We need a tracked rescue robot with a gripper arm for the plant's own emergency team. When there's a leak or a collapse, I want the robot on the stairs first. It's one robot, one a year at most, driven by radio from out of sight, so the driver has to see the way ahead and the grip. It has to climb our steel stairs (risers up to 180 mm, goings from 280), drop off a 150 mm kerb, and keep up with a brisk walk, say 0.9 m/s. It also has to pass our 900 mm doors and stand in the goods hoist, which is 1,000 mm deep. Four of us must be able to lift it, so 100 kg at the very most.

The arm should handle 3 kg at full stretch and grip things up to 50 mm thick from any direction. It must pick them off the floor half a metre ahead of the tracks and off a shelf 1.1 m up. Our chargers and spares are 24 V. Reckon on 250 W average for an hour, with batteries that swap without tools. It works outdoors in rain and dust, but not under water. It needs a red stop button that anyone can hit. When the drives are cut or the power dies, nothing may roll away or drop, and after a stop I still want the pictures.

Our maintenance workshop builds it. They're machinists and sheet metal people who send out what they can't do. One robot can't pay for expensive tooling, and one fitter has to assemble it and keep it running with ordinary hand tools. Cost matters in a middling way: spend on the drives, keep the rest plain.

The designer's answer:

**Stairs, and a hoist 1,000 deep**

With 180 risers and 280 goings the nosings lie √(180² + 280²) = 333 mm apart, on a slope of 33°. To rest on two nosings at all times, the robot needs 666 mm of straight track. It must also get onto the first riser, and a plain track whose front axle is lower than the riser only pushes against its face. A wheel with its axle above 180 is over 360 in diameter. In a 1,000 mm hoist that leaves less than 640 between axles, so a plain track can't do both.

I therefore use short main tracks with a swinging flipper track on each side of the front axle. The main axles stand 609 apart and 124 above the ground. The flipper adds 371, so with the flippers out the straight run is 980. Folded back, they leave 868 over everything, tow eyes included.

At the 100 kg limit the slope asks 981 × 0.54 = 530 N. Each rear wheel gets 35 N m at a pitch radius of 107 mm, so the two pull 654 N. A 400 W gear motor turns at 190 rpm, and a 2:1 chain makes that 95 rpm, or 1.06 m/s. Each motor is 172 long with its gearhead and encoder. Two end to end would need 344 in a hull 230 wide inside, so they lie across it one above the other. A second plate carries a bearing outboard of each pinion, because the chain pulls 35/0.0607 = 577 N on it.

The belts are bought toothed belts with threaded inserts. Rubber cleats 11.5 high screw on every 42 mm, and a torn one comes off with four screws.

**One front axle, three jobs**

The front axle carries the main wheel, the flipper's wheel and the flipper's swing. A separate motor for each flipper belt would add weight and a cable through a turning joint. Instead both wheels are tied to one hub, so the main belt drives the flipper belt. The hub runs on two 6910 bearings on a hollow stub axle of 7075, and the flipper's steel shaft passes through it in bronze bushes.

I take a kerb landing as 4.5 kN on one wheel, an estimate still to be tested. If the flipper's wheel takes all of it, the outer bearing sees 4.28 kN. At the axle's waist, 44 outside and 33 inside, that gives 4,280 × 161.5 / 5,717 = 121 MPa. Tripled at the waist's sharp corners, it is still under 7075's yield of about 500.

To lift the nose with the weight midway between the axles, the tips carry 981 × 304.5/980 = 305 N. That is 113 N m, or 57 for each flipper. A 90 W motor, a 50:1 worm and a 2.5:1 chain are rated for 110, and swing the flipper at 300/50/2.5 = 2.4 rpm, or 14°/s. The worm locks itself at rest but may creep when shaken, so the motor has a spring brake. That takes about 25 of the motor's 74 mm. A 150 W motor with a brake would be longer by as much, and its plug would run into the track motors. The worm would also take every landing on its teeth, so a bought friction limiter on the shaft slips at 175 N m. That is 472 N across the tip, and 70 N m at the worm wheel, which I rate at 44. Its maker must say whether the teeth take that as a shock; if not, the limiter is set lower. The angle encoder reads the shaft itself, beyond the limiter, so a slip doesn't lose the position. A bump along the flipper doesn't turn the shaft, so the limiter can't help there. The tip wheel has 22 ribs behind its rim for that.

**Sixty newton metres at the shoulder**

Gripping from any direction takes six axes: turret, shoulder, elbow, forearm roll, wrist pitch and tool roll. Links of 410 and 360 and a hand of 168 reach 938 mm from a shoulder 385 high.

At full stretch the load asks 3 × 9.81 × 0.938 = 28 N m, and the arm's own weight about 32 more by estimate. A size 30 worm gearbox is good for about 17. Size 40 weighs twice as much and I rate it at 44 in the flippers, so it fails too. I keep size 30 and put a planetary stage in the shoulder's right hub: a sun of 16 teeth and a ring of 64, with the carrier fixed. The worm wheel then sees 60/(4 × 0.96) = 15.6 N m. A 30 W motor with a spring brake gives 320/50/4 = 1.6 rpm, or 9.6°/s, which still moves the outstretched hand at 0.16 m/s. An 80 W motor would be quicker, but with its brake about 20 longer, and the arm's tie bar passes only 11 from its end.

Turret and elbow use the same worm without the stage, and a braked 30 W motor that turns them at 150/50 = 3 rpm. With the load the elbow is asked about 24 N m. I rate it at 30 for short lifts, but that is above the gearbox's figure for steady running. The drivers' current limits hold a stalled turret or elbow to 65 N m. Whether the wheel's teeth bear that isn't shown; if they don't, the limits must come down.

The upper arm is two 5 mm plates cut into trusses. Only the right one is driven, and a tie bar and the elbow's shaft take the other along. That costs about 0.7° of twist under full load, by estimate.

Two toothed links close the fingers in parallel. With the servo's 5 N m they press with 5/(2 × 0.032) = 78 N each when nearly shut. Holding 3 kg at a friction of 0.5 needs 29.

**Power, stop and weather**

Two packs of 22.2 V and 12 Ah hold 533 Wh against the 250 asked. They lift out through a hatch with thumb screws. The strap over them has thumb screws too, with heads of 12 on a collar, as the hatch's 16 would foul the strap's bend.

Six cells are full at 25.2 V, and a 24 V lead-acid charger's 29 can set them alight. So the robot needs its own balance charger, and a label on each pack that allows no other; neither is listed yet. The packs' plugs are XT90. Before handing over, the fitter checks that no charger in the plant has the same, and changes the plug of any that does.

The stop button opens a contactor that feeds all the drives. Computer, radio and cameras are fed ahead of it, so the pictures stay. Spring brakes then close on every drive, behind the worms too.

The harness runs in free loops round the turret and behind the elbow, then through a junction box on the forearm. The sleeve to the wrist hangs in a loop for the roll.

The track wheels' bearings are sealed, the seams of nose and tail are filled and the hatch sits on foam. The floor still has drains, so the computer, relay box and drivers stand clear of it, on a tray and on the gearbox bed.

**Building it once**

The hull is two 10 mm plates of 6061, laser-cut and milled, joined by bars and closed with sheet. Dowels in four of the bars and the gearbox bed bring the two plates, and so the axles, into line. Hubs and shafts are turned. The wheels are printed in PA12, because their 44 or 48 grooves, and on most the thin spokes or ribs, would be long milling for so few pieces. The sun and planets go out to be hobbed and hardened, and the ring to have its teeth shaped, since a wall closes the cup behind them. The 156 cleats do justify a tool, but only a simple pressing mould for each of two widths.

Each side plate is built up on the bench with its axles and track drive, then the bars and bed join the two. Flipper drives, tray and turret go in from above, before nose, tail, floor and deck. Tracks, flippers and arm follow, and the packs go in last. The fitter needs no press. The tightest fit, a bronze bush in its stub axle, resists with about 25 MPa × 2,670 mm² × 0.12 = 8 kN. An M12 threaded rod with rings draws it in at 0.2 × 8,000 × 0.012 = 19 N m on the nut, and the bearings go in the same way, the planets' with a thinner rod. The dowels are driven with a hammer, and the sheets come with their clinch nuts in. Slots let every belt and chain be tightened, and jack or push screws help on all but the track chains. For the flipper chains the floor has to come off.

**What holds and what doesn't**

- Doors: met, 779 wide over the screws of the flippers' tip axles.
- Hoist: met, 868 long with the flippers folded.
- Mass: met. I budget 75 kg; the pieces may add up to about 86, still under 100.
- Speed: met, 1.06 m/s at 24 V and about 0.98 at the packs' 22.2 V; 0.9 holds down to 20.4 V.
- Stairs: not shown. One nosing must always lie behind the weight, which takes 333 of track there. Midway between the axles it has 304.5, less on the slope, and the tail drops. Work out the centre of gravity, then move weight forward or the rear axle back. At 100 kg the rated pull leaves 124 N for friction in belts and skids; that and grip on wet steel are to be tested.
- Kerb: to be tested. The printed wheels reach about 36 MPa by estimate, against some 48 for PA12, which is the least certain figure here. If one cracks, its spokes or ribs must be thicker.
- 3 kg at full stretch: not shown. The shoulder has 65 N m for about 60, an estimate; add up the arm's masses, then test. The elbow misses for steady running and is good for short lifts only.
- Floor and shelf: met, about 0.69 m ahead of the main tracks on the floor. At 1.1 m up, with the hand level, it is √(770² − 688²) + 168 − 144 = 370 mm. With the flippers laid out in front, the arm reaches only about 0.33 m past their tips, so for half a metre they must be folded.
- Grip: thickness met, as it opens to 60. "Any direction" is missed in places, where the arm would hit the hull or the gripper its own fork.
- 250 W for an hour: met, with 533 Wh.
- 24 V: met for motors and drivers, missed for the chargers. The packs are 22.2 V lithium and need their own balance charger; the plant's 24 V ones would overcharge them. Ask the buyer whether a second charger will do.
- Tool-free battery change: met. Hatch and strap have thumb screws, and the packs unplug by hand.
- Stop and pictures: met by the wiring, and by a red 40 mm head at the tail, about 0.42 m up.
- Nothing rolls or drops: met as far as the forearm, with a spring brake on every drive. The servos' brakes name no torque, so ask their maker. On the stairs each track's brake carries 530 × 0.107/2/(2 × 18) = 0.79 N m of its 2. Even if the worms had no friction, a flipper's brake would carry 175/(2.5 × 50 × 12) = 0.12 N m of its 0.3 when the limiter slips, and the arm's carry less of theirs. The track brakes have no release, so a dead robot is lifted, or dragged by its tail eyes.
- Rain and dust: to be tested; the hull isn't watertight, so the bare control board needs lacquer first.
- Leaks: open. Nothing here is explosion-protected, so the robot must stay out of flammable gas; ask the buyer what may leak.
- The driver's view: met by a camera on the shoulder, which looks ahead when the turret does, and one in the palm. Radio range indoors is to be tested.
- Tooling: met, with two simple moulds.
- One fitter with hand tools: met, as a threaded rod and a hammer do the work of a press.
- Cost: not costed; get prices before release.

One rule is for the controller to keep, not the driver, and has still to be programmed. On the stairs, a loaded arm stretched sideways asks 60 × 0.54 = 32 N m of a turret rated at 30, so the arm stays folded while climbing. The computer measures the tilt. From 15°, where such an arm asks 60 × 0.26 = 16 N m, it locks the folded arm; with the arm out, it lets the tracks run only back the way they came.

**Still to be done**

The model below has neither of these yet. Point 1 holds up its release, and so does the centre of gravity on the stairs.

1. Add the planetary stage and the shoulder's motor at the elbow too; its worm then sees 24/(4 × 0.96) = 6.3 N m. Its shaft no longer couples the arm's plates, so work out twist and shoulder load again.
2. Ask the buyer which blocked grips matter. A longer wrist frees the gripper from its fork, but not the arm from the hull, and it eats into the 5 N m that the shoulder has to spare.

design.py (build123d, millimetres) builds the pieces and their assembly, and ends with product, the parts list, where each made piece names the folder of its shop programs. Its other words: bodies: what moves as one, the first standing still; joins: how the copies of a body hold; joints: a tree, each at 0 in the pose drawn; flexible: thin and springy; stops: copies that meet at the end of a range; loops: pins that close a linkage; couples: gears, screws, belts and cables; rolls: how it runs on the floor; cables: drawn only; order: each copy with the way it comes from, and how far; show: about six seconds of the product at work; along: threaded on before the wire is fixed; yearly: how many are made in a year; spec: the ratings, loads, sizes and flows of such a product; drives: what moves each axis; tools: tool points with their payload; tolerances: datums, sizes and fits that matter, by piece. Part 1 of 6:

FILE: design.py
"""Tracked rescue robot: two main tracks, two front flippers, a folding six-axis arm with a gripper. It faces -y; right is +x, as seen from the front."""
import math
from functools import cache

from build123d import *


# ---- Standard parts
CLEAR = {3: 3.4, 4: 4.5, 5: 5.5, 6: 6.6, 8: 9}  # clearance holes
PITCH = {3: 0.5, 4: 0.7, 5: 0.8, 6: 1, 8: 1.25}
CAP_HEAD = {3: 5.5, 4: 7, 5: 8.5, 6: 10, 8: 13}  # ISO 4762
BUTTON_HEAD = {3: 5.7, 4: 7.6, 5: 9.5, 6: 10.5, 8: 14}  # ISO 7380
KEYS = {10: (3, 3, 1.8, 1.4), 12: (4, 4, 2.5, 1.8), 14: (5, 5, 3, 2.3), 18: (6, 6, 3.5, 2.8), 25: (8, 7, 4, 3.3)}  # DIN 6885 by shaft: width, height, depth in shaft and in hub
B6910, B6205, B6003, B6903 = (50, 72, 12), (25, 52, 15), (17, 35, 10), (17, 30, 7)  # bore, outside, width
CIRCLIPS = {17: (16.2, 1, 2.3, 3.8, 3.4, 3.3), 50: (47, 2, 5.1, 6.9, 5, 6.3)}  # DIN 471 by shaft: groove, thickness, width, height and width of a lug, gap
NUTS = {6: (10, 5.2), 8: (13, 6.8)}  # ISO 4032: across flats, height
FRAME_DOWEL, BED_DOWEL = (4, 16), (5, 20)  # ISO 2338
THUMB_HEAD, THUMB_L = (16, 3.5), 8  # DIN 653 M4
STRAP_KNOB, STRAP_KNOB_L = ((8, 4), (12, 12)), 20  # collar and head of the battery strap's thumb screws, clear of its bend: diameter, where it ends
WASHER_T = 1.6
SLIP, RUN, TIGHT, PILOT, RING_FIT = 0.03, 0.06, 0.06, 0.1, 0.012  # off a keyed shaft, off a journal, on a pressed bush, off a spigot, on a seat that grips an inner ring
CLINCH_HOLE, CLINCH_STANDOFF = 5.4, (7.1, 5)  # self-clinching M4: the hole of a nut, diameter and length of a standoff
FOAM_T, FOAM_SQUEEZED = 3, 2
BEARING_FIT, TIP_FIT = 0.025, 0.012  # off a seat that grips an outer ring: N7, and M7 for the smallest
PLATE, SHEET, BEND_R = 10, 3, 3

# ---- Emergency stop button
STOP_D, STOP_COLLAR, STOP_COLLAR_H = 22, 29.5, 11  # threaded body, and the collar on the panel
STOP_HEAD, STOP_HEAD_H, STOP_RISE, STOP_TRAVEL = 40, 19, 39, 5  # mushroom head, its top above the panel, its travel to the latch
STOP_NUT, STOP_NUT_H, STOP_PANEL, STOP_NECK = 29, 6, 2, 13
STOP_DEEP, STOP_BLOCK_W, STOP_BLOCK_L, STOP_SCREW = 47, 9.7, 38, 5.5  # contact block and its terminal screws
STOP_AT, STOP_BOX, STOP_SCREWS, STOP_EAR, STOP_LEAD = (-20, 261), (72, 40, 62), 88, (14, 5.5), (28, 13.5)  # its housing on the tail, behind the folded arm

# ---- Crossed roller bearing of the turret
SLEW_D, SLEW_OD, SLEW_B, SLEW_PITCH, SLEW_ROLLER = 35, 95, 15, 66, 6  # bore, outside, width, rollers' circle, roller
SLEW_N, SLEW_PCI, SLEW_PCO, SLEW_HEAD, SLEW_SINK = 8, 45, 83, 8, 4.4  # M4 screws in each ring, their circles, counterbore

# ---- Harness: its diameter, P-clips and tie
CLIP_D, CLIP_W, CLIP_T, CLIP_BEND, CLIP_HOLE, CLIP_HX, CLIP_END = 22, 12, 1.4, 1, 5.3, 19, 25  # the last two from the cable's axis
TIE_W, TIE_T, TIE_HEAD, TIE_AT, TIE_WAY = 4.8, 1.2, (5, 8, 6), (62, -86, 267), (0.82, 0.5, 0.28)

# ---- Tracks: HTD 14M belts with a rubber back and threaded inserts
AXLE_Z = 124
BELT_PITCH, BELT_LAND, BELT_BACK, BELT_TOOTH, BELT_TOOTH_W = 14, 1.4, 5.5, 6, 9.2  # land and back: from the pitch line
WHEEL_TEETH, TIP_TEETH, FLIPPER_BELT_TEETH = 48, 44, 99
MAIN_BELT_TEETH = 135
MAIN_W, MAIN_X, FLIPPER_W, FLIPPER_X = 100, 196, 85, 305.5  # belts' widths and middles
BELT_PLAY, FLANGE_T, FLANGE_R, SPOKE_T = 0.5, 3, 110, 3
RIM_IN, REAR_RIM_IN, SPOKE_FORK = 94, 95, 15  # each spoke of the front wheels forks, and backs every fourth groove
BELT_RIBS = (1.5, 1)  # width and depth of the grooves across the back, between the cleats
CLEAT_EVERY, CLEAT_BLOCKS, CLEAT_H, CLEAT_L, CLEAT_BASE = 3, 4, 11.5, 22, 3.5
STRIP_W, STRIP_T, STRIP_COVER = 14, 2, 2  # moulded into each cleat, and clamped to the belt by its screws
BLOCK_L, BLOCK_GAP, BLOCK_TAPER, CLEAT_BORE = 18, 3.5, 12, 8.5
WHEEL_R, TIP_R = (n * BELT_PITCH / 2 / math.pi for n in (WHEEL_TEETH, TIP_TEETH))
HALF_TOOTH = 180 / WHEEL_TEETH
FLIPPER_TURN = 180 + 5 * HALF_TOOTH
GUIDE_L, GUIDE_H, GUIDE_T, GUIDE_POSTS, GUIDE_RISE, POST_D, POST_SPIGOT = 372, 57, 8, 200, 55, 20, 14
GUIDE_RAMP, GUIDE_SOLE, GUIDE_LIP, GUIDE_BOSS, GUIDE_RIBS = (30, 7), 3.5, 7, (26, 32), (28, 100, 150)  # a skid as wide as the belt, with a lip along each edge

# ---- Chains, ISO 606 08B-1
CHAIN_PITCH, CHAIN_ROLLER, CHAIN_INSIDE, CHAIN_W, CHAIN_H, CHAIN_WAIST = 12.7, 8.5, 7.75, 14.5, 11.8, 9.4
BIG_TEETH, SMALL_TEETH, PINION_TEETH, FLIPPER_LINKS, TRACK_LINKS = 30, 15, 12, 52, 44
SPROCKET_X, SPROCKET_L, SPROCKET_T, SPROCKET_HUB = 75.5, 25, 7.2, {BIG_TEETH: 48, SMALL_TEETH: 40, PINION_TEETH: 33}
SPROCKET_WINDOWS, FLIPPER_SPROCKET_WINDOWS = (80, 10, 20), (90, 18, 8.5)  # circle, number, diameter
SPROCKET_END = SPROCKET_X + SPROCKET_L
CHAIN_X = SPROCKET_END - SPROCKET_T / 2
BIG_R, SMALL_R, PINION_R = (CHAIN_PITCH / 2 / math.sin(math.pi / n) for n in (BIG_TEETH, SMALL_TEETH, PINION_TEETH))
CHAIN_PHASE = (180 - FLIPPER_TURN) * BIG_TEETH / 360 % 1
MOTOR_TURN = {1: HALF_TOOTH + 192, -1: HALF_TOOTH + 156}  # from the rear axle to each track motor

# ---- Friction torque limiter on each flipper shaft; it slips before the worm wheel is overloaded
LIMITER_D, LIMITER_L, LIMITER_END, LIMITER_SEAT, LIMITER_THREAD, LIMITER_SLIP = 68, 43, 104.5, 44, 42, 175  # the last in N m
LIMITER_FLANGE, LIMITER_BOSS, LINING_T, PRESSURE_T, LIMITER_NUT = 8, (40, 3), 3, 5, (56, 9)
DISC_SPRING = (66, 3, 4.5)  # outside, thickness, height as the nut sets it; free it is 5.2 high
LIMITER_X = LIMITER_END - LIMITER_L
FLIPPER_SPROCKET_X = LIMITER_END - LIMITER_BOSS[1] - LIMITER_FLANGE - LINING_T - SPROCKET_T
PRESSURE_X = FLIPPER_SPROCKET_X - LINING_T - PRESSURE_T
FLIPPER_CHAIN_X, PINION_END = FLIPPER_SPROCKET_X + SPROCKET_T / 2, FLIPPER_SPROCKET_X + SPROCKET_L

# ---- Hull
HULL_IN = 115
HULL_OUT = HULL_IN + PLATE
NOSE_Y, NOSE_LOW, NOSE_HIGH, NOSE_TOP_Y, BELLY_Z, DECK_Z, DECK_Y = -100, 84, 156, -55, 46, 354, 100
KNEE_Y, TAIL_Y, TAIL_SLOPE = 430, 709, 8
CORNER = NOSE_LOW - BELLY_Z
TAIL_Z = DECK_Z - (TAIL_Y - KNEE_Y) * math.tan(math.radians(TAIL_SLOPE))
SHEET_W, SEAM = 2 * HULL_IN - 0.6, 1  # the seams of nose and tail wall are filled with sealant
FLOOR_Y = (NOSE_Y + CORNER + SHEET, TAIL_Y - CORNER - SHEET)  # the floor laps under nose, tail wall and side plates, bedded on sealant
FLOOR_EDGE_Y, DECK_EDGE_Y, TAIL_EDGE_S, EDGE_TAP = range(-14, 627, 80), (123, 203, 283), (37, 124, 211), 10  # screws into the side plates' edges
BAR_W, BAR_T, CROSS_BAR_T, BAR_ROWS, BAR_SPAN, END_TAP, DEEP_TAP = 30, 15, 10, 15, 160, 15, 21
BAR_SLOT, TOP_BAR_POCKET = (140, 14), (140, 22, 11)
FLOOR_BAR_Y, TRAY_BARS_Y, DECK_BAR_Y, TAIL_BAR_S, WALL_BAR_Z = 370, (145, 410, 672), 400, 255, 275
SHELF_Z, SHELF_SCREWS_Y, BULKHEAD_SCREW_X = 250, (15, 55, 95), 95
SHELF_Y = (NOSE_TOP_Y + SHEET, DECK_Y + BAR_T)
TOW_EYE, TOW_EYE_D, TOW_EAR_D = (721, 220), 24, 46  # for a rope or a lifting sling
DRAINS, DRAIN_D = (-20, 630), 4.5
POCKET_DEPTH, POCKET_R = 8, 9
POCKETS = [(62, 112, 258, 306), (126, 200, 228, 346), (206, 280, 228, 346), (286, 378, 228, 346), (384, 464, 228, 336), (470, 550, 228, 328), (556, 636, 228, 316), (642, 692, 228, 296),
           (-84, -50, 84, 148), (-10, 122, 178, 232), (54, 120, 62, 172), (126, 180, 82, 208), (186, 258, 82, 164), (210, 258, 170, 222), (264, 324, 62, 222), (330, 392, 62, 222),
           (468, 508, 62, 222), (514, 566, 186, 222), (572, 650, 170, 222), (572, 668, 62, 82), (656, 700, 154, 192)]  # y and z, on the inner face
MOTOR_POCKETS = {1: [(398, 462, 108, 164), (430, 462, 170, 222), (514, 566, 114, 180), (514, 566, 62, 88)], -1: [(398, 462, 84, 154), (514, 566, 62, 140)]}  # clear of the motor's slots
GUARD_Y, GUARD_Z, GUARD_LIPS, GUARD_SCREWS = -9, 199, (-57, -36), (132, -27)  # closes the hull behind the lamp, and laps over the nose
RAIL_L, RAIL_W, RAIL_SCREWS = 280, 23, (14, 44, 165)
LAMP_Z, LAMP_W, LAMP_H, LAMP_T, LAMP_EAR, LAMP_LENS, LAMP_LENSES, LAMP_SCREWS = 223, 140, 38, 12, 4, 27, 52, 124
LAMP_PLATE_W, LAMP_PLATE_LOW, LAMP_PLATE_SCREWS, LEAD_HOLE = 148, 203, 136, 9
SOCKETS_AT, HARNESS_AT, TURRET_MOTOR_HOLE, SHELF_CLIP = ((-96, 304), (88, 280)), (-68, 273), 48, (-68, 12)
SOCKET, HARNESS_SOCKET, SOCKET_L, SOCKET_NECK = (22, 32, 28), (36, 44, 40), 30, 13  # thread, flange and plug of the round connectors
HATCH_S, HATCH_OPEN, HATCH, HATCH_SCREWS, HATCH_T = 125, 194, 226, 211, 2
ANTENNA_AT, PANEL_HOLE = (80, 300), 22.3
ISOLATOR_AT, ISOLATOR, ISOLATOR_NECK = (-92, 355), (36, 40), 10  # beside the folded arm
REST_Y, REST, REST_STUD, REST_RISE = 315, (30, 30), 20, 8  # rubber buffers that the upper arm folds down on, and its angle there

# ---- Electrics: place, size, screw pattern
TRAY_Z, TRAY_W, TRAY_Y = 225, 204, (130, 690)
CONVERTER = ((-50, 205), (74, 74, 32), (60, 60))
COMPUTER = ((-42, 318), (112, 115, 45), (75, 75))
RADIO = ((-25, 410), (90, 56, 26), (70, 44))
CONTACTOR = ((48, 414), (52, 70, 50), (30, 56))
ARM_DRIVERS = (((54, 190), (74, 50, 20), (62, 38)), ((54, 245), (74, 50, 20), (62, 38)))
FLIPPER_DRIVER = ((54, 122), *ARM_DRIVERS[0][1:])  # this and the next from the middle of the gearbox bed
TRACK_DRIVER = ((-42, 122), (110, 80, 30), (96, 66))
ON_TRAY, ON_BED = (CONVERTER, COMPUTER, RADIO, CONTACTOR, *ARM_DRIVERS), (FLIPPER_DRIVER, TRACK_DRIVER)
BOARD_PLUGS = {"supply": (-20, 40), "coil": (-5, 40), "stop": (7, 40), "lamp": (19, 40),
               "encoder left": (-6, -41), "encoder right": (31, -28), "drivers": (7, -41), "arm": (20, -41), "USB": (-20, -22)}
BOARD_AT, BOARD, BOARD_SCREWS, STANDOFF_H = (59, 327), (76, 96, 1.6), (66, 86), 10
SOCKET_DEPTH, MAT_T = 3, 2
PACK_Y, PACK, STRAP_L, STRAP_W, STRAP_SCREWS = 554, (74, 185, 55), 190, 30, 176
PACK_X = (PACK[0] + FOAM_SQUEEZED) / 2  # a foam sheet lies between the two
PACK_LOOP, PACK_LOOP_Y, TRAY_WINDOW, TRAY_MARGIN = (50, 20, 24), 30, (58, 80), 8  # the last: from a window to the screws round it
FUSE_Y, FUSE, FUSE_EAR, FUSE_SCREWS, PACK_PLUG, PACK_PLUG_X = 496, (56, 24, 22), 3, 70, (10, 22, 20), 15

# ---- Front axle
STUB_X, STUB_FLANGE, STUB_SCREWS, STUB_SHOULDER, STUB_BORE, STUB_END, STUB_WAIST = 107, 90, 74, 56, 33, 327, 44
HUB_X, HUB_END, HUB_D, HUB_BORE, HUB_FLANGE = 134.5, 320, 78, 68, 120
HUB_WAIST, HUB_WAISTS, HUB_WINDOWS = 73, ((162, 230), (278, 304)), (99, 15)  # each wheel sits on the lands between the waists
BUSH_D, BUSH_L, BUSH_FLANGE, BUSH_LIP, BUSH_SHRINK = 34, 25, 42, 2, 0.04  # the last: its bore closes when it is pressed in
STUB_SWELL = 0.02  # off the outer bearing's seat, which grows when the bush is pressed in under it
FLIPPER_SHAFT_D, SHAFT_END_D, SHAFT_WAIST, END_PLAY = 28, 25, 22, 0.2
FLOAT, TIP_FLOAT = 0.5, 0.7  # end float behind a bush, circlip or free bearing, and of the tip wheel
RODS, ROD_CIRCLE, ROD_L, ROD_SEAT_X, ROD_BOSS = 6, 104, 210, 335, 14
MAIN_IN, MAIN_OUT = (MAIN_X + s * (MAIN_W / 2 + BELT_PLAY + FLANGE_T) for s in (-1, 1))
ROOT_IN = FLIPPER_X - FLIPPER_W / 2 - BELT_PLAY - FLANGE_T
RING_SCREWS, RING_CIRCLE, RING_BORE = 12, 186, 174
END_WASHER, MAGNET_CAP_T, CAP_SCREWS = (34, 4), 5, 16
ENCODER, ENCODER_X, ENCODER_SCREWS, MAGNET, MAGNET_PROUD = (22, 28, 5.5), 48, 20, (6, 3), 1.5  # the magnet's poles lie across its diameter

# ---- Flippers
FLIPPER_PLATE_X, FLIPPER_ROOT_R, FLIPPER_TIP_R, FLIPPER_SCREWS, FLIPPER_CIRCLE = 360, 78, 65, 8, 68
FLIPPER_HUB_X = STUB_END + BUSH_LIP + FLOAT
FLIPPER_BOSS, FLIPPER_FLANGE, FLIPPER_PILOT = 46, 90, (44, 9.5)
EDGE_HOLES = (135, 340, 390)  # along each long edge
FLIPPER_POCKETS = [(-68, -46, -28, 28), (396, 436, -20, 20), *[(s0, s1, *sorted((s * v0, s * v1))) for s in (1, -1) for s0, s1, v0, v1 in ((-42, -4, 44, 62), (380, 430, 26, 48))]]  # inner face, where it carries no load
FLIPPER_POCKET_DEPTH, FLIPPER_POCKET_R = 7, 6
SPINE_S, SPINE, SPINE_SCREWS, FLIPPER_WINDOWS = 186, (144, 44, 36), (64, 18), (36, 68, 84)  # a channel between the wheels stiffens the plate against the belt's pull
TENSION, TIP_PILOT, TIP_SHOULDER, FLIPPER_NOSE = (-10, 5), 12, 40, 28  # the last: from the tip axle to the middle of the plate's round end
SLIDE, SLIDE_BACK, JACK_BLOCK_L, JACK_SCREWS, JACK_TAP = (100, 50), 35, 56, 36, 19
TIP_FLANGE_R, TIP_FLANGE_T, TIP_RIM_IN, TIP_DISH, TIP_WEB = 100, 10.5, 87, (68, 60, 17), 8  # dish: radius at its mouth and floor, depth
TIP_RIB = (56, 82)  # radius of its foot on the web, and its reach along the rim; one backs every second groove
TIP_IN = FLIPPER_X - FLIPPER_W / 2 - BELT_PLAY - TIP_FLANGE_T
TIP_HUB_X, TIP_HUB_END, TIP_HUB_D, TIP_HUB_FLANGE, TIP_CIRCLE, TIP_SCREWS = 262.5, 345, 44, 96, 80, 6
TIP_HUB_WAIST, TIP_HUB_WINDOWS = (36, 290, 330), (70, 18)
ROLLER_S, ROLLER_OFF, ROLLER_D, ROLLER_W, ROLLER_BORE = 180, 60, 70, 20, 12
ROLLER_WINDOW, ROLLER_CIRCLE = 16, 42

# ---- Rear axle and drives
HOUSING_L, HOUSING_D, HOUSING_FLANGE, HOUSING_SCREWS, HOUSING_TRAVEL, REAR_JACK_S = 55, 62, 104, (52, 68), 10, 64
REAR_BEARINGS_X = (HULL_OUT + 2, HULL_OUT + HOUSING_L - B6205[2])
REAR_HUB_X, REAR_WEB_X, REAR_HUB_D, REAR_HUB_FLANGE, REAR_CIRCLE, SLEEVE_D = HULL_OUT + HOUSING_L, 206, 44, 72, 58, 32
WHEEL_WINDOW, WHEEL_WINDOW_R = 40, 57  # a key reaches the housing's screws through these; the web outside them backs the rim all round
MOTOR_X, MOTOR_PLATE_T, MOTOR_PLATE_R, MOTOR_POSTS, MOTOR_POST_D, MOTOR_ADJUST = 66, 8, 28, ((44, 14), (44, -14), (-46, 0)), 14, 14
SUPPORT_X, JOURNAL_D, JOURNAL_SEAT_X = HULL_IN - MOTOR_PLATE_T, 22, 110  # a second plate on the posts carries each pinion's outboard bearing
ADJUST, ADJUST_W, BED_L, FLIPPER_BOX_X = 6, 7.2, 100, 39
BED_EAR, BED_SCREWS, BED_DOWELS = (25, 130), (-43, -26, 26, 43), (-58, 58)  # the dowels take the flipper chains' pull
PUSH_AT, PUSH_BLOCK_L, BED_TONGUE, SLOT_COVER = (52, -65.5), 48, 12, (38, 14, 1.5)
# Gear motors: gearhead diameter and length, motor length, shaft, shaft length, pilot, screw circle, screw
MOTORS = {42: (42, 44, 56, 10, 22, 22, 35, 4), 56: (56, 52, 74, 12, 26, 30, 45, 5), 62: (62, 60, 98, 14, 39, 40, 52, 5)}
ENCODER_CAPS = {42: (38, 20), 56: (37, 14), 62: (41, 14)}  # diameter and length; that of the arm's motors is a multi-turn absolute encoder
# Worm gearboxes: centres, axis to foot, axis to top, half length, half width, bore, spigot, screw circle, feet, axis to flange, flange, its screws, its thread
WORMS = {30: (30, 40, 57, 40, 28, 14, 55, 65, (54, 44), 55, 55, 47, 4), 40: (40, 50, 71.5, 50, 35.5, 18, 60, 75, (70, 60), 70, 70, 57, 5)}
WORM_RATIO, WORM_R, SPIGOT_H, WORM_HUB_H, WORM_CAP, ADAPTER_T = 50, 9.5, 2, 3.5, 28, 6
FOOT_T, FOOT_HOLE, NUT_ROOM = {30: 5.5, 40: 6.5}, 6.5, 7.5  # the feet have plain holes, and a pocket for a nut behind each
_, WORM_FOOT, WORM_TOP, WORM_HALF_L, WORM_FACE, JOINT_D, WORM_SPIGOT, WORM_CIRCLE, WORM_FEET, *_ = WORMS[30]

# ---- Turret
TURRET_Y, DISC_D, DISC_T = 20, 98, 8
TURRET_BOX_Z = SHELF_Z + WORM_FACE
SEAT_Z = TURRET_BOX_Z + WORM_FACE
BEARING_Z = SEAT_Z + DISC_T
FOOT_Z = BEARING_Z + SLEW_B + DISC_T
SHOULDER_Z = FOOT_Z + DISC_T + WORM_FOOT
FOOT_SCREWS, FOOT_SINK, SEAT_SINK, TURRET_COLLAR = (70, 48), 3, 4.4, (20, 5.3)
SEAT_RIM, FOOT_PILOT, TURRET_PLAY = 2.5, (30, 3), 0.15  # the seat centres the bearing; the shaft only turns the flange, and has play in it
PLUG_AT, PLUG = (35, -35.5), (12, 8, 16)
CAMERA_D, CAMERA_L, CAMERA_HOUSING, CAMERA_FOOT, CAMERA_BASE = 28, 22, (54, 26, 36), 6, 4

# ---- Arm
UPPER_ARM, UPPER_RISE, FOREARM, FORE_RISE = 410, 152, 360, 14
ARM_PLATE_X, ARM_PLATE_T, ARM_R, ARM_HUB_D, ARM_HUB_NECK, ARM_HUB_CIRCLE = 58, 5, 40, 74, (40, 5.5), 56
ARM_HUB_X = WORM_FACE + WORM_HUB_H
ARM_SPIGOT, ARM_HUB_END = 24, 62  # centres the plate
DRIVE_HUB_HOLES = (50, 14, 14)  # circle, diameter and depth; they lighten it, under the plate
CORE_D, CORE_FLANGE, CORE_X, CORE_WINDOWS = 28, 66, 46, (46, 6, 12)  # inside the plastic hub, a metal core takes the key and the screws
TRUSS_H, TRUSS_BAYS, TRUSS_WEB, TRUSS_R = 54, ((48, 190), (220, 362)), 9, 4
TIE_BAR, TIE_ROWS = (45, 12), 32  # it passes the shoulder's torque on to the left plate
LONG_KEY, TURRET_KEY, HUB_KEY, HUB_KEY_X = 50, 20, 28, 46
FORE_T, FORE_R, FORE_WINDOWS = 4, 42, ((75, 50), (130, 44), (180, 38))
ROLL_S, ROLL_L, ROLL_LIP, ROLL_SIDE_SCREWS, ROLL_FLANGE, ROLL_CIRCLE, ROLL_PILOT = 218, 36, 3, (16, 28), (44, 6), 32, (16, 2)
ROLL_BORE, RETAINER_T = 30, 2
FORK_S = ROLL_S + ROLL_L + 1 + ROLL_FLANGE[1]
FORK_W, FORK_H, FORK_T, FORK_SCREWS, CHEEK_T, CHEEK_R = 72, 40, 8, 24, 5, 15
JUNCTION = ((135, -46), (86, 48, 24), (72, 34))  # the box stands above the sweep of the upper arm
JUNCTION_PLUGS, JUNCTION_PITCH = (-19, 23), 15  # harness and wrist sleeve in its lid; five small sockets along its top
ARM_CLIPS = ((100, -14), (290, -14))  # the second keeps the harness above the antenna when the arm is stowed
HEAD_RISE, HEAD_PODS, HEAD_POD_D, HEAD_SCREWS, HEAD_SCREW_S, HEAD_FRONT = 84, 34, 36, 26, 8, 44
SERVO, SERVO_NOSE, SERVO_END_R, HORN_D, HORN_T, HORN_CIRCLE = (66, 36), 13, 13, 26, 3, 18  # length and side; shaft from its end
PITCH_SERVO_L = 84
SERVO_SIDE_HOLES = [(s, v) for s in (-7, 39) for v in (-12, 12)]
SERVO_FACE_HOLES = [(s, v) for s in (18, 30) for v in (-13, 13)]
HORN_X, TOOL_OFFSET = SERVO[1] / 2 + HORN_T, 2 * SERVO_NOSE + 1
THERMAL, THERMAL_X, THERMAL_UP, THERMAL_BACK, THERMAL_SCREWS, BRACKET_T = (63, 49, 35), 88, -5, -22, 30, 7
BRACKET_SCREWS = ((-36, 0), (-54, 0))
ADAPTER, ADAPTER_X, ADAPTER_UP, ADAPTER_ARM, ADAPTER_ARM_T = (14, 37, 10), 146, -12, -46, 16

# ---- Planetary stage in the shoulder's right hub, packed with grease: the worm wheel turns the sun, the planets' pins stand still, and the ring turns the arm
STAGE_MODULE, SUN_TEETH, PLANET_TEETH, PLANETS, STAGE_BACKLASH = 1, 16, 24, 4, 0.1
STAGE_SHIFT = 0.3  # of the sun's profile, outward; those of planets and ring move in as far
ANNULUS_TEETH = SUN_TEETH + 2 * PLANET_TEETH
PLANET_CIRCLE = STAGE_MODULE * (SUN_TEETH + PLANET_TEETH)
SUN_D, PLANET_D = STAGE_MODULE * (SUN_TEETH + 2 + 2 * STAGE_SHIFT), STAGE_MODULE * (PLANET_TEETH + 2 - 2 * STAGE_SHIFT)
STAGE_X, SUN_W, PLANET_W, ANNULUS_W = 40, 10, 10.5, 9  # where the teeth begin to mesh, and their widths from there
ANNULUS_BORE, ANNULUS_RELIEF, ANNULUS_WINDOWS = 62, 67, (43, 6, 18)  # the relief is the cutter's run-out; the plate covers the windows
CARRIER_D, CARRIER_BORE, CARRIER_SINK = 78, 26, 6
PLANET_PIN, HK0810 = (8, 20), (8, 12, 10)  # ISO 8734; bore, outside and width of a drawn cup needle bearing
ARM_BUSH, IDLER_WINDOWS = (16, 12, 22, 1), (46, 6, 17)  # ISO 3547, flanged: outside, length, flange, wall; both hubs turn on the sun's shaft
PIN_SEAT, PLANET_BORE, ARM_BUSH_OVER = PLANET_PIN[0] - 0.02, HK0810[1] - 0.015, 0.04  # press fits; a wrapped bush is made over the size of its seat
CARRIER_X, CARRIER_END, ANNULUS_WALL_X = WORM_FACE + SPIGOT_H + END_PLAY, STAGE_X - FLOAT, STAGE_X + PLANET_W + FLOAT
IDLER_X = ARM_HUB_X + END_PLAY + ARM_BUSH[3]
SUN_START, SUN_END = -(ARM_HUB_END + ARM_BUSH[3] + END_PLAY), ARM_HUB_END + ARM_BUSH[3] + FLOAT  # the left hub locates arm and shaft

# ---- Gripper: x across, y up from the tool face, z to the front
TOOL_PLATE, TOOL_FRONT, PALM_SCREWS = (70, 70), 20, 54
INNER_PIVOT, OUTER_PIVOT, LINK_L, LINK_W, LINK_T, LINK_PLAY, LINK_ANGLE = (17, -39), (52, -23), 32, 14, 5, 0.5, 32
PIN_D, GEAR_MODULE, GEAR_TEETH, BACKLASH, GEAR_T = 5, 2, 17, 0.25, 5.8  # the toothed links are ground flat from 6
PALM = [(12, -14), (12, -10), (36, -10), (39, -15), (60, -15), (60, -28), (19, -47)]
FINGER = [(-9, 4.5), (36, 25), (46, 16), (25, -16), (24, -78), (2, -105), (-16, -105), (-16, -76), (8, -60), (8, -22), (-9, -8)]
PAD, PAD_AT = (24, 10, 2), (-16, -91)
RANGE_SENSOR, RANGE_Y = (14, 24, 5), -26  # it looks out of its lower end, along the fingers
PALM_RECESS, PALM_RECESS_AT = (18, 11, 1), (19, -22)
GRIP_CAMERA, GRIP_CAMERA_Y, PALM_NOTCH = (5.5, 22), -46.5, (10, -24)  # a pencil camera in the palm looks between the pads; the notch passes both leads
SLEEVE_PLUG = ((20, 34, 3), (20, 16))  # its foot and its body, on the grip servo
RISER_L, RISER_WINDOW, FINGER_HOLES = 58, (32, 20), [(17, -80)]
LINK_Z = PLATE / 2 + LINK_PLAY
GRIP_SERVO_Z = -LINK_Z - GEAR_T - HORN_X
RISER_T = -INNER_PIVOT[1] - SERVO[1] / 2 - PLATE

SIDES = (1, -1)
UP, DOWN = (Align.CENTER, Align.CENTER, Align.MIN), (Align.CENTER, Align.CENTER, Align.MAX)
CUT = Mode.SUBTRACT


# ---- Patterns and sketches
def polar(r, angle):
    return Vector(r, 0).rotate(Axis.Z, angle)


def circle_of(d, count, start=0):
    return [tuple(polar(d / 2, start + k * 360 / count))[:2] for k in range(count)]


def corners(w, h, at=(0, 0)):
    return [(at[0] + i * w / 2, at[1] + j * h / 2) for i in SIDES for j in SIDES]


def pair(w, y=0):
    return [(w / 2, y), (-w / 2, y)]


def above(points, z):
    """Mouths of holes, or seats of screws, that face up."""
    return [Pos(x, y, z) for x, y, *_ in points]


def below(points, z=0):
    return [Pos(x, y, z) * Rot(180, 0, 0) for x, y in points]


def facing(point, way):
    return Plane(origin=point, z_dir=way).location


def within(frames, places):
    return [frame * place for frame in (frames if isinstance(frames, list) else [frames]) for place in places]


def lifted(places, by):
    return [place * Pos(0, 0, by) for place in places]


def drill(places, d, depth):
    with Locations(*places):
        Cylinder(d / 2, depth, align=DOWN, mode=CUT)


def through(points, d, z=0):
    with Locations(*above(points, z)):
        Hole(d / 2)


def drill_to_point(places, d, depth):
    drill(places, d, depth)
    with Locations(*lifted(places, -depth)):
        Cone(0, d / 2, 0.3 * d, align=DOWN, mode=CUT)


def windows(circle, count, d, start=0):
    through(circle_of(circle, count, start), d)


def countersink(places, d):
    with Locations(*places):
        Cone(d / 2, 1.12 * d, 0.62 * d, align=DOWN, mode=CUT)


def groove(d, start, end):
    with BuildSketch(Plane.XZ, mode=Mode.PRIVATE) as ring:
        with Locations((d / 2, start)):
            Rectangle(d, end - start, align=Align.MIN)
    return ring.sketch


def keyway(d, start, end, count=1):
    """In a hub of bore d, the first toward +x."""
    with Locations((0, 0, start)), PolarLocations(0, count):
        Box(d / 2 + KEYS[d][3], KEYS[d][0], end - start, align=(Align.MIN, Align.CENTER, Align.MIN), mode=CUT)


def key_shape(d, length, middle):
    """The underside of a key in a shaft of d, toward +x."""
    with BuildSketch(Plane((d / 2 - KEYS[d][2], 0, middle), x_dir=(0, 0, 1), z_dir=(1, 0, 0)), mode=Mode.PRIVATE) as shape:
        SlotOverall(length, KEYS[d][0])
    return shape.sketch


def outline(points, radius=0):
    face = Face(Wire.make_polygon([Vector(*p) for p in points]))
    face = face if face.normal_at().Z > 0 else Face(Wire.make_polygon([Vector(*p) for p in points[::-1]]))
    return face.fillet_2d(radius, face.vertices()) if radius else face


def pocket_outline(x0, x1, y0, y1, radius):
    return outline([(x0, y0), (x1, y0), (x1, y1), (x0, y1)], radius)


def loop(r1, r2, span):
    """Two circles on the x axis with their tangents."""
    lean = math.degrees(math.asin((r1 - r2) / span))
    far, up, down = Vector(span, 0), polar(1, 90 - lean), polar(1, lean - 90)
    return Face(Wire([Edge.make_line(down * r1, far + down * r2), Edge.make_three_point_arc(far + down * r2, (span + r2, 0), far + up * r2),
                      Edge.make_line(far + up * r2, up * r1), Edge.make_three_point_arc(up * r1, (-r1, 0), down * r1)]))


def section(outside, inside=(), start=0, edge=0.5):
    """Half the section of a turned piece from its steps (diameter, where it ends), outer corners chamfered."""
    def steps(rows):
        ends = [start, *(z for _, z in rows)]
        return [Vector(d / 2, 0, z) for k, (d, _) in enumerate(rows) for z in ends[k:k + 2]]
    sharp, points = steps(outside) + steps(inside or [(0, outside[-1][1])])[::-1], []
    for before, here, after in zip(sharp[-1:] + sharp, sharp, sharp[1:] + sharp[:1]):
        a, b = before - here, after - here
        size = min(edge, 0.4 * a.length, 0.4 * b.length)
        points += [here + a.normalized() * size, here + b.normalized() * size] if here.X and a.cross(b).Y > 0 and size > 0.25 else [here]
    return Face(Wire.make_polygon(points))


def folded(points):
    """The edge view of a bent sheet that lies to the left of the points."""
    points = [Vector(*p) for p in points]
    left = [(b - a).normalized().rotate(Axis.Z, 90) for a, b in zip(points, points[1:])]
    other = [p + (u + v) * SHEET / (1 + u.dot(v)) for p, u, v in zip(points, left[:1] + left, left + left[-1:])]
    face = outline([tuple(p) for p in points + other[::-1]])
    for k in range(1, len(points) - 1):
        inward = left[k - 1].cross(left[k]).Z > 0
        for corner, outer in ((points[k], inward), (other[k], not inward)):
            face = face.fillet_2d(BEND_R + SHEET * outer, [face.vertices().sort_by_distance(corner)[0]])
    return face


def centres(wheels, pitch, count):
    """The distance at which a belt or chain of count pitches is taut on wheels (radius, teeth, radius, teeth)."""
    r1, n1, r2, n2 = wheels
    span = count * pitch / 3
    for _ in range(20):
        lean = math.asin((r1 - r2) / span)
        span = (count - (n1 + n2) / 2 - (n1 - n2) * lean / math.pi) * pitch / 2 / math.cos(lean)
    return span


def on_loop(wheels, pitch, count, s):
    """The place s pitches along a belt or chain from the far side of its first wheel; x points outward."""
    r1, n1, r2, n2 = wheels
    span, s = centres(wheels, pitch, count), s % count
    lean, half = math.degrees(math.asin((r1 - r2) / span)), min(s, count - s)
    wrap, run = n1 * (90 + lean) / 360, span * math.cos(math.radians(lean)) / pitch
    if half < wrap:
        angle = 180 - half * 360 / n1
        point = polar(r1, angle)
    elif half < wrap + run:
        angle = 90 - lean
        point = polar(r1, angle) + polar((half - wrap) * pitch, -lean)
    else:
        angle = (count / 2 - half) * 360 / n2
        point = Vector(span, 0) + polar(r2, angle)
    way = 1 if s == half else -1
    return Location((point.X, way * point.Y, 0), (0, 0, way * angle))


MAIN_LOOP = ((WHEEL_R, WHEEL_TEETH, WHEEL_R, WHEEL_TEETH), BELT_PITCH, MAIN_BELT_TEETH)
FLIPPER_LOOP = ((WHEEL_R, WHEEL_TEETH, TIP_R, TIP_TEETH), BELT_PITCH, FLIPPER_BELT_TEETH)
FLIPPER_CHAIN = ((BIG_R, BIG_TEETH, PINION_R, PINION_TEETH), CHAIN_PITCH, FLIPPER_LINKS)
TRACK_CHAIN = ((BIG_R, BIG_TEETH, SMALL_R, SMALL_TEETH), CHAIN_PITCH, TRACK_LINKS)
REAR_Y, FLIPPER_L = centres(*MAIN_LOOP), centres(*FLIPPER_LOOP)
FLIPPER_BOX_Y, MOTOR_SPAN = centres(*FLIPPER_CHAIN), centres(*TRACK_CHAIN)
MAIN_TRACK, FLIPPER_TRACK = (MAIN_LOOP, MAIN_W, 0), (FLIPPER_LOOP, FLIPPER_W, CLEAT_EVERY / 2)  # loop, width, first cleat


def cleat_places(track):
    belt, _, first = track
    return [on_loop(*belt, first + s) * Pos(BELT_BACK, 0) * Rot(0, 90, 0) for s in range(0, belt[2], CLEAT_EVERY)]


def cleat_holes(width):
    return [((k + 0.5) * width / CLEAT_BLOCKS - width / 2, 0) for k in range(CLEAT_BLOCKS)]


# ---- Hull, seen from the side: x runs to the rear, y up, z across
TAIL = Pos(KNEE_Y, DECK_Z) * Rot(0, 0, -TAIL_SLOPE)
SLOPE = Pos(NOSE_Y, NOSE_HIGH) * Rot(0, 0, 45)
BAR_LIFT = SHEET + CROSS_BAR_T / 2
FRONT_BAR = Pos(NOSE_Y + BAR_LIFT, AXLE_Z) * Rot(0, 0, 90)
TOP_BAR = Pos(DECK_Y + BAR_T / 2, DECK_Z - SHEET - BAR_W / 2) * Rot(0, 0, 90)
FLOOR_Z = BELLY_Z - SHEET
LOWER_BARS = [*[Pos(y, z + BAR_LIFT) * Rot(0, 0, 180) for y, z in ((FLOOR_Y[0] + BAR_W / 2, BELLY_Z), (FLOOR_BAR_Y, FLOOR_Z), (FLOOR_Y[1] - BAR_W / 2, BELLY_Z))],
              Pos(TAIL_Y - BAR_LIFT, WALL_BAR_Z) * Rot(0, 0, -90)]  # at the nose's seam, mid floor, at the tail's seam, on the tail wall
TRAY_BARS = [Pos(y, TRAY_Z - BAR_LIFT) for y in TRAY_BARS_Y]
DECK_BARS = [Pos(DECK_BAR_Y, DECK_Z - BAR_LIFT), TAIL * Pos(TAIL_BAR_S, -BAR_LIFT)]
CROSS_BARS = LOWER_BARS + [FRONT_BAR] + TRAY_BARS + DECK_BARS
BED_Z = AXLE_Z - WORMS[40][1]
MOTOR_PLACES = {side: Pos(REAR_Y, AXLE_Z) * Rot(0, 0, MOTOR_TURN[side]) * Pos(MOTOR_SPAN, 0) for side in SIDES}
FRAME_SCREWS = [tuple((bar * Pos(p)).position)[:2] for bar in CROSS_BARS + [TOP_BAR] for p in pair(BAR_ROWS)] + [(y, SHELF_Z - PLATE / 2) for y in SHELF_SCREWS_Y]
BED_SCREW_HOLES, BED_DOWEL_HOLES = ([(FLIPPER_BOX_Y + y, BED_Z - PLATE / 2) for y in row] for row in (BED_SCREWS, BED_DOWELS))
DOWELS = [tuple(bar.position)[:2] for bar in LOWER_BARS]  # they square the hull, and so bring the axles into line
POSTS = [(REAR_Y / 2 + s * GUIDE_POSTS / 2, AXLE_Z - GUIDE_RISE) for s in SIDES]
REAR_JACK = Pos(REAR_Y + REAR_JACK_S + BAR_T / 2, AXLE_Z)
JACK_HOLES = [(0, s * JACK_SCREWS / 2) for s in SIDES]


def on_top(y, points, z=0):
    """Holes that face up in a side view, at (across, along) from y."""
    return [facing((y + along, z, across), (0, 1, 0)) for across, along in points]


def bar_screws(bars):
    """Seats of the four screws that hold a sheet on each bar."""
    return within(bars, on_top(0, corners(BAR_SPAN, BAR_ROWS), BAR_LIFT))


def module_screws(modules):
    return [p for at, _, pattern in modules for p in corners(*pattern, at)]


NOSE_SCREWS, FLOOR_SCREWS, TAIL_SCREWS, WALL_SCREWS = (bar_screws([bar]) for bar in LOWER_BARS)
FLOOR_EDGE_SCREWS = [p for y in FLOOR_EDGE_Y for p in pair(2 * HULL_OUT - PLATE, y)]
DECK_SCREWS = bar_screws(DECK_BARS) + on_top(DECK_Y + BAR_T / 2, pair(BAR_SPAN), DECK_Z)
DECK_EDGE = [Pos(y, DECK_Z) for y in DECK_EDGE_Y] + [TAIL * Pos(s, 0) for s in TAIL_EDGE_S]  # the deck laps over the side plates, bedded on sealant
DECK_EDGE_SCREWS = within(DECK_EDGE, on_top(0, pair(2 * HULL_OUT - PLATE)))
HATCH_PATTERN = corners(HATCH_SCREWS, HATCH_SCREWS) + circle_of(HATCH_SCREWS, 4)
HATCH_HOLES = within(TAIL, on_top(HATCH_S, HATCH_PATTERN))
STOP_FOOT = TAIL * Pos(STOP_AT[1], 0, STOP_AT[0]) * Rot(-90, 0, -90)  # x across, y to the rear
RESTS = pair(2 * ARM_PLATE_X + ARM_PLATE_T, REST_Y)
LAMP_PLATE_HOLES = pair(LAMP_PLATE_SCREWS, SHELF_Z - PLATE / 2)
LAMP_HOLES = pair(LAMP_SCREWS, LAMP_Z)
BULKHEAD_HOLES = pair(2 * BULKHEAD_SCREW_X, SHELF_Z - PLATE / 2) + pair(2 * BULKHEAD_SCREW_X, TOP_BAR.position.Y)
NOSE_FOLDS = [(NOSE_TOP_Y, SHELF_Z), (NOSE_TOP_Y, NOSE_HIGH + NOSE_TOP_Y - NOSE_Y), (NOSE_Y, NOSE_HIGH), (NOSE_Y, NOSE_LOW), (NOSE_Y + CORNER, BELLY_Z), (FLOOR_Y[0] + BAR_W, BELLY_Z)]
NOSE_SEAL_FOLDS = [tuple((SLOPE * Pos(50, 0)).position)[:2], *NOSE_FOLDS[2:]]
UNDER_TAIL = TAIL_Z - SHEET / math.cos(math.radians(TAIL_SLOPE))
TAIL_FOLDS = [(FLOOR_Y[1] - BAR_W, BELLY_Z), (TAIL_Y - CORNER, BELLY_Z), (TAIL_Y, NOSE_LOW), (TAIL_Y, UNDER_TAIL)]
DECK_FOLDS = [(TAIL_Y + SHEET, TAIL_Z - SHEET * math.tan(math.radians(TAIL_SLOPE))), (KNEE_Y, DECK_Z), (DECK_Y, DECK_Z)]
GUARD_FOLDS = [(GUARD_LIPS[0], GUARD_Z), (GUARD_Y, GUARD_Z), (GUARD_Y, SHELF_Z - PLATE), (GUARD_LIPS[1], SHELF_Z - PLATE)]
BRACKET_BASE = FRONT_BAR.position.X + CROSS_BAR_T / 2
ENCODER_FOLDS = [(ENCODER_X - SHEET, ENCODER[0] / 2 + 4), (ENCODER_X - SHEET, BRACKET_BASE), (BAR_SPAN / 2 + 10, BRACKET_BASE)]
STRAP_IN, PACK_H = PACK[0] + BEND_R, 2 * MAT_T + PACK[2]
STRAP_FOLDS = [(-STRAP_L / 2, PLATE), (-STRAP_IN, PLATE), (-STRAP_IN, PACK_H), (STRAP_IN, PACK_H), (STRAP_IN, PLATE), (STRAP_L / 2, PLATE)]


@cache
def make_side_plate(side):
    inner, top = 0 if side > 0 else PLATE - POCKET_DEPTH, DECK_Z - SHEET
    with BuildPart() as plate:
        with BuildSketch() as shape:
            add(outline([(NOSE_Y, NOSE_HIGH), (NOSE_Y, NOSE_LOW), (NOSE_Y + CORNER, BELLY_Z), (TAIL_Y - CORNER, BELLY_Z), (TAIL_Y, NOSE_LOW),
                         (TAIL_Y, UNDER_TAIL), (KNEE_Y - SHEET * math.tan(math.radians(TAIL_SLOPE / 2)), top), (NOSE_Y + top - NOSE_HIGH, top)]))
            fillet(shape.vertices().sort_by_distance((TAIL_Y, UNDER_TAIL))[1:], BEND_R + SHEET)
            with Locations((TOW_EYE[0] - TOW_EAR_D / 2, TOW_EYE[1])):
                SlotCenterToCenter(TOW_EAR_D, TOW_EAR_D)
            with Locations((REAR_Y, AXLE_Z)):
                SlotCenterToCenter(HOUSING_TRAVEL, SLEEVE_D + 2, mode=CUT)
            with Locations(*[(MOTOR_PLACES[side] * Pos(p)).position for p in MOTOR_POSTS]):  # the track motor slides to tighten its chain
                SlotCenterToCenter(MOTOR_ADJUST, ADJUST_W, mode=CUT)
        extrude(amount=PLATE)
        with BuildSketch(Plane.XY.offset(inner)):
            for pocket in POCKETS + MOTOR_POCKETS[side]:
                add(pocket_outline(*pocket, POCKET_R))
        extrude(amount=POCKET_DEPTH, mode=CUT)
        through([(0, AXLE_Z)], STUB_SHOULDER)
        through([(y, AXLE_Z + z) for y, z in circle_of(STUB_SCREWS, 6)], CLEAR[6])
        through(FRAME_SCREWS + BED_SCREW_HOLES, CLEAR[5])
        through(DOWELS, FRAME_DOWEL[0])
        through(BED_DOWEL_HOLES, BED_DOWEL[0])
        through([TOW_EYE], TOW_EYE_D)
        through(POSTS, 8)
        through(corners(*HOUSING_SCREWS, (REAR_Y, AXLE_Z)), 6)
        through([(REAR_JACK * Pos(p)).position for p in JACK_HOLES], 5)
        drill(within(SLOPE, [facing((s, 0, PLATE / 2), (0, 1, 0)) for s in RAIL_SCREWS]), 4, END_TAP - 2)
        drill([facing((y, BELLY_Z, PLATE / 2), (0, -1, 0)) for y in FLOOR_EDGE_Y], 4, EDGE_TAP)
        drill(within(DECK_EDGE, on_top(0, [(PLATE / 2, 0)], -SHEET)), 4, EDGE_TAP - 2)
    return plate.part


def bar_ends(length):
    return above(pair(BAR_ROWS), length / 2) + below(pair(BAR_ROWS), -length / 2)

@cache
def make_cross_bar():
    with BuildPart() as bar:
        Box(BAR_W, CROSS_BAR_T, 2 * HULL_IN)
        drill(bar_ends(2 * HULL_IN), 5, END_TAP)
        drill_to_point(above([(0, 0)], HULL_IN) + below([(0, 0)], -HULL_IN), FRAME_DOWEL[0], FRAME_DOWEL[1] / 2 + 2)
        with BuildSketch(Plane.XZ):
            SlotOverall(*BAR_SLOT, rotation=90)
        extrude(amount=CROSS_BAR_T, both=True, mode=CUT)
        drill(on_top(0, corners(BAR_SPAN, BAR_ROWS), CROSS_BAR_T / 2), 5, CROSS_BAR_T)
    return bar.part


@cache
def make_top_bar():
    with BuildPart() as bar:
        Box(BAR_W, BAR_T, 2 * HULL_IN)
        drill(bar_ends(2 * HULL_IN), 5, END_TAP)
        drill([facing((BAR_W / 2, 0, z), (1, 0, 0)) for z, _ in pair(BAR_SPAN)], 5, END_TAP)  # deck
        drill([facing((0, -BAR_T / 2, s * BULKHEAD_SCREW_X), (0, -1, 0)) for s in SIDES], 4, 11)  # bulkhead
        with BuildSketch(Plane.XZ.offset(BAR_T / 2)):  # pocket, behind the bulkhead
            RectangleRounded(*TOP_BAR_POCKET[1::-1], 6)
        extrude(amount=-TOP_BAR_POCKET[2], mode=CUT)
    return bar.part


def edge_holes(ys, z=PLATE / 2, half=HULL_IN):
    return [facing((s * half, y, z), (s, 0, 0)) for s in SIDES for y in ys]


RAIL_IN, SHELF_CORNER = HULL_OUT - RAIL_W - 0.3, NOSE_Y + SHELF_Z - NOSE_HIGH + 0.5  # shelf and guard close up to the slope rails


@cache
def make_shelf():
    with BuildPart() as shelf:
        with BuildSketch():
            step = GUARD_Y - SHEET - BEND_R - 4
            edge = [(LAMP_PLATE_W / 2 + 4, SHELF_Y[0]), (LAMP_PLATE_W / 2 + 4, step), (RAIL_IN, step), (RAIL_IN, SHELF_CORNER), (HULL_IN, SHELF_CORNER), (HULL_IN, SHELF_Y[1])]
            add(outline(edge + [(-x, y) for x, y in edge[::-1]], 1.5))
        extrude(amount=PLATE)
        through([(0, TURRET_Y)], WORM_SPIGOT + 2 * PILOT)
        through([(x, TURRET_Y + y) for x, y in circle_of(WORM_CIRCLE, 4, 45)], CLEAR[6])
        through([(SHELF_CLIP[0] - CLIP_HX, SHELF_CLIP[1])], 5)
        through(pair(*GUARD_SCREWS), CLEAR[4])
        drill(edge_holes(SHELF_SCREWS_Y), 5, END_TAP)
        drill([facing((x, SHELF_Y[0], PLATE / 2), (0, -1, 0)) for x, _ in LAMP_PLATE_HOLES], 4, END_TAP)
        drill([facing((s * BULKHEAD_SCREW_X, SHELF_Y[1], PLATE / 2), (0, 1, 0)) for s in SIDES], 4, 11)
    return shelf.part


BED_SLOTS = [p for s in SIDES for p in corners(*WORMS[40][8][::-1], (s * FLIPPER_BOX_X, 0))]
PUSH_BLOCKS = [Pos(s * PUSH_AT[0], PUSH_AT[1]) * Rot(0, 0, -90) for s in SIDES]


@cache
def make_gearbox_bed():
    with BuildPart() as bed:
        with BuildSketch():
            Rectangle(2 * HULL_IN, BED_L)
            with Locations(*pair(2 * HULL_IN - BED_EAR[0])):  # ears set the dowels far apart
                Rectangle(*BED_EAR)
            with Locations(*[(s * PUSH_AT[0], -BED_L / 2) for s in SIDES]):  # for the push blocks
                RectangleRounded(PUSH_BLOCK_L + 6, BAR_T - 2 * PUSH_AT[1] - BED_L + 2, 2)
            for (x, y), _, (across, along) in ON_BED:  # tongues carry the drivers, clear of the floor
                with Locations(*[(x + s * across / 2, (y + along / 2) / 2) for s in SIDES]):
                    SlotCenterToCenter(y + along / 2, BED_TONGUE, rotation=90)
            with Locations(*BED_SLOTS):  # the gearboxes slide to tighten their chains
                SlotCenterToCenter(ADJUST, ADJUST_W, rotation=90, mode=CUT)
            with Locations(*pair(2 * FLIPPER_BOX_X)):
                RectangleRounded(36, 76, 6, mode=CUT)
        extrude(amount=PLATE)
        through(module_screws(ON_BED), CLEAR[4])
        through([p.position for p in within(PUSH_BLOCKS, above(JACK_HOLES, 0))], 5)
        drill(edge_holes(BED_SCREWS), 5, END_TAP)
        drill_to_point(edge_holes(BED_DOWELS), BED_DOWEL[0], BED_DOWEL[1] / 2 + 2)
    return bed.part


@cache
def make_nose():
    tab = [facing((NOSE_TOP_Y, z, x), (-1, 0, 0)) for x, z in LAMP_PLATE_HOLES + LAMP_HOLES]
    shoulder = (NOSE_TOP_Y - NOSE_Y) * math.sqrt(2) - SHEET
    with BuildPart() as nose:
        extrude(folded(NOSE_FOLDS), HULL_IN - SEAM, both=True)
        with Locations(*within(SLOPE, [Pos(shoulder + 25, 20, s * (LAMP_PLATE_W + 50) / 2) for s in SIDES])):  # only a tab rises behind the lamp
            Box(50, 60, 50, mode=CUT)
        drill(tab, CLEAR[4], SHEET)
        drill([facing((NOSE_TOP_Y, LAMP_Z, 0), (-1, 0, 0))], LEAD_HOLE, SHEET)
        drill(NOSE_SCREWS, CLEAR[5], SHEET)
    return nose.part


@cache
def make_front_guard():
    with BuildPart() as guard:
        extrude(folded(GUARD_FOLDS), SHEET_W / 2, both=True)
        with Locations(*[(GUARD_Y - SHEET - BEND_R, SHELF_Z - PLATE, s * HULL_IN) for s in SIDES]):  # clear of the slope rails
            Box(BAR_W, PLATE, 2 * (HULL_IN - RAIL_IN), align=(Align.MAX, Align.CENTER, Align.CENTER), mode=CUT)
        with Locations((GUARD_LIPS[0], GUARD_Z)):  # the lip closes round the nose's tab
            Box(2 * (SHELF_Y[0] + 0.2 - GUARD_LIPS[0]), PLATE, LAMP_PLATE_W + 0.6, mode=CUT)
        with Locations(*[(GUARD_LIPS[0], GUARD_Z, s * HULL_IN) for s in SIDES]):  # and ends under the rails
            Box(2 * (SHEET + 0.5), PLATE, 2 * (HULL_IN - RAIL_IN), mode=CUT)
        drill(on_top(0, pair(*GUARD_SCREWS), SHELF_Z - PLATE), CLINCH_HOLE, SHEET)
        drill([facing((GUARD_Y, LAMP_Z, 0), (1, 0, 0))], LEAD_HOLE, SHEET)
    return guard.part


@cache
def make_floor():
    with BuildPart() as floor:
        with BuildSketch():
            with Locations((0, sum(FLOOR_Y) / 2)):
                RectangleRounded(2 * HULL_OUT, FLOOR_Y[1] - FLOOR_Y[0], 3)
        extrude(amount=SHEET)
        through([(p.position.Z, p.position.X) for p in NOSE_SCREWS + FLOOR_SCREWS + TAIL_SCREWS], CLEAR[5])
        through(FLOOR_EDGE_SCREWS, CLEAR[4])
        through([p for y in DRAINS for p in pair(TRAY_W, y)], DRAIN_D)
    return floor.part


@cache
def make_tail_wall():
    with BuildPart() as wall:
        extrude(folded(TAIL_FOLDS), HULL_IN - SEAM, both=True)
        drill(TAIL_SCREWS + WALL_SCREWS, CLEAR[5], SHEET)
    return wall.part


@cache
def make_deck():
    with BuildPart() as deck:
        extrude(folded(DECK_FOLDS), HULL_OUT, both=True)
        with BuildSketch(Plane(TAIL * Pos(HATCH_S, 0) * Rot(-90, 0, 0))):
            RectangleRounded(HATCH_OPEN, HATCH_OPEN, 6)
        extrude(amount=-SHEET, mode=CUT)
        drill(DECK_SCREWS, CLEAR[5], SHEET)
        drill(DECK_EDGE_SCREWS, CLEAR[4], SHEET)
        drill(HATCH_HOLES, CLINCH_STANDOFF[0], SHEET)
        drill(on_top(0, [ISOLATOR_AT], DECK_Z), PANEL_HOLE, SHEET)
        drill(on_top(0, [ANTENNA_AT], DECK_Z), CLEAR[6], SHEET)
        drill(on_top(0, RESTS, DECK_Z), CLEAR[8], SHEET)
        drill([STOP_FOOT * Pos(STOP_LEAD)], CLEAR[6], SHEET)
        under = within(STOP_FOOT, below(pair(STOP_SCREWS), -SHEET))
        drill(under, CLEAR[4], SHEET)
        countersink(under, 4)
    return deck.part


@cache
def make_stop_housing():
    width, depth, height = STOP_BOX
    with BuildPart() as housing:
        with BuildSketch():
            RectangleRounded(width, depth, 5)
        extrude(amount=height)
        fillet(housing.edges().group_by(Axis.Z)[-1], 2)
        with BuildSketch():
            SlotCenterToCenter(STOP_SCREWS, STOP_EAR[0])
        extrude(amount=STOP_EAR[1])
        with BuildSketch():
            RectangleRounded(width - 2 * SHEET, depth - 2 * SHEET, 2)
        extrude(amount=height - SHEET, mode=CUT)
        with Locations(STOP_LEAD):  # a bush lines the deck's hole for the lead
            Cylinder(LEAD_HOLE / 2, SHEET, align=UP)
            Cylinder(CLEAR[6] / 2 - 0.2, SHEET + 0.5, align=DOWN)
        drill(above([STOP_LEAD], SHEET), 3.6, 3 * SHEET)
        through([(0, 0)], PANEL_HOLE + 0.2)
        through(pair(STOP_SCREWS), CLEAR[4])
    return housing.part


@cache
def make_hatch():
    with BuildPart() as hatch:
        with BuildSketch():
            RectangleRounded(HATCH, HATCH, 10)
        extrude(amount=HATCH_T)
        through(HATCH_PATTERN, CLEAR[4])
    return hatch.part


@cache
def make_hatch_gasket():
    with BuildPart() as gasket:
        with BuildSketch():
            RectangleRounded(HATCH, HATCH, 10)
            RectangleRounded(HATCH_OPEN, HATCH_OPEN, 6, mode=CUT)
        extrude(amount=FOAM_T)
        through(HATCH_PATTERN, CLINCH_STANDOFF[0] + 0.4)  # the hatch seats on the standoffs
    return gasket.part


RAIL_HOLES = [(s, (RAIL_W - PLATE) / 2) for s in RAIL_SCREWS]


@cache
def make_slope_rail():
    with BuildPart() as rail:
        with BuildSketch():
            RectangleRounded(RAIL_L, RAIL_W, 1, align=(Align.MIN, Align.CENTER))
        extrude(amount=SHEET)
        through(RAIL_HOLES, CLEAR[4])
    return rail.part


@cache
def make_lamp_plate():
    with BuildPart() as plate:
        with BuildSketch():
            with Locations((0, (SHELF_Z + LAMP_PLATE_LOW) / 2)):
                RectangleRounded(LAMP_PLATE_W, SHELF_Z - LAMP_PLATE_LOW, 2)
        extrude(amount=SHEET)
        through(LAMP_PLATE_HOLES + LAMP_HOLES, CLEAR[4])
        through([(0, LAMP_Z)], LEAD_HOLE)
    return plate.part


@cache
def make_bulkhead():
    low, high = SHELF_Z - PLATE, DECK_Z - SHEET - 1
    with BuildPart() as bulkhead:
        with BuildSketch():
            with Locations((0, (low + high) / 2)):
                RectangleRounded(SHEET_W, high - low, 2)
        extrude(amount=SHEET)
        through(BULKHEAD_HOLES, CLEAR[4])
        through(SOCKETS_AT, PANEL_HOLE)
        through([HARNESS_AT], HARNESS_SOCKET[0] + 0.3)
        through([(WORMS[30][0], TURRET_BOX_Z)], TURRET_MOTOR_HOLE)
    return bulkhead.part


TRAY_SCREWS = [p for y in TRAY_BARS_Y for p in corners(BAR_SPAN, BAR_ROWS, (0, y))]
BOARD_HOLES = corners(*BOARD_SCREWS, BOARD_AT)
FUSE_HOLES = corners(STRAP_SCREWS, FUSE_SCREWS, (0, FUSE_Y))
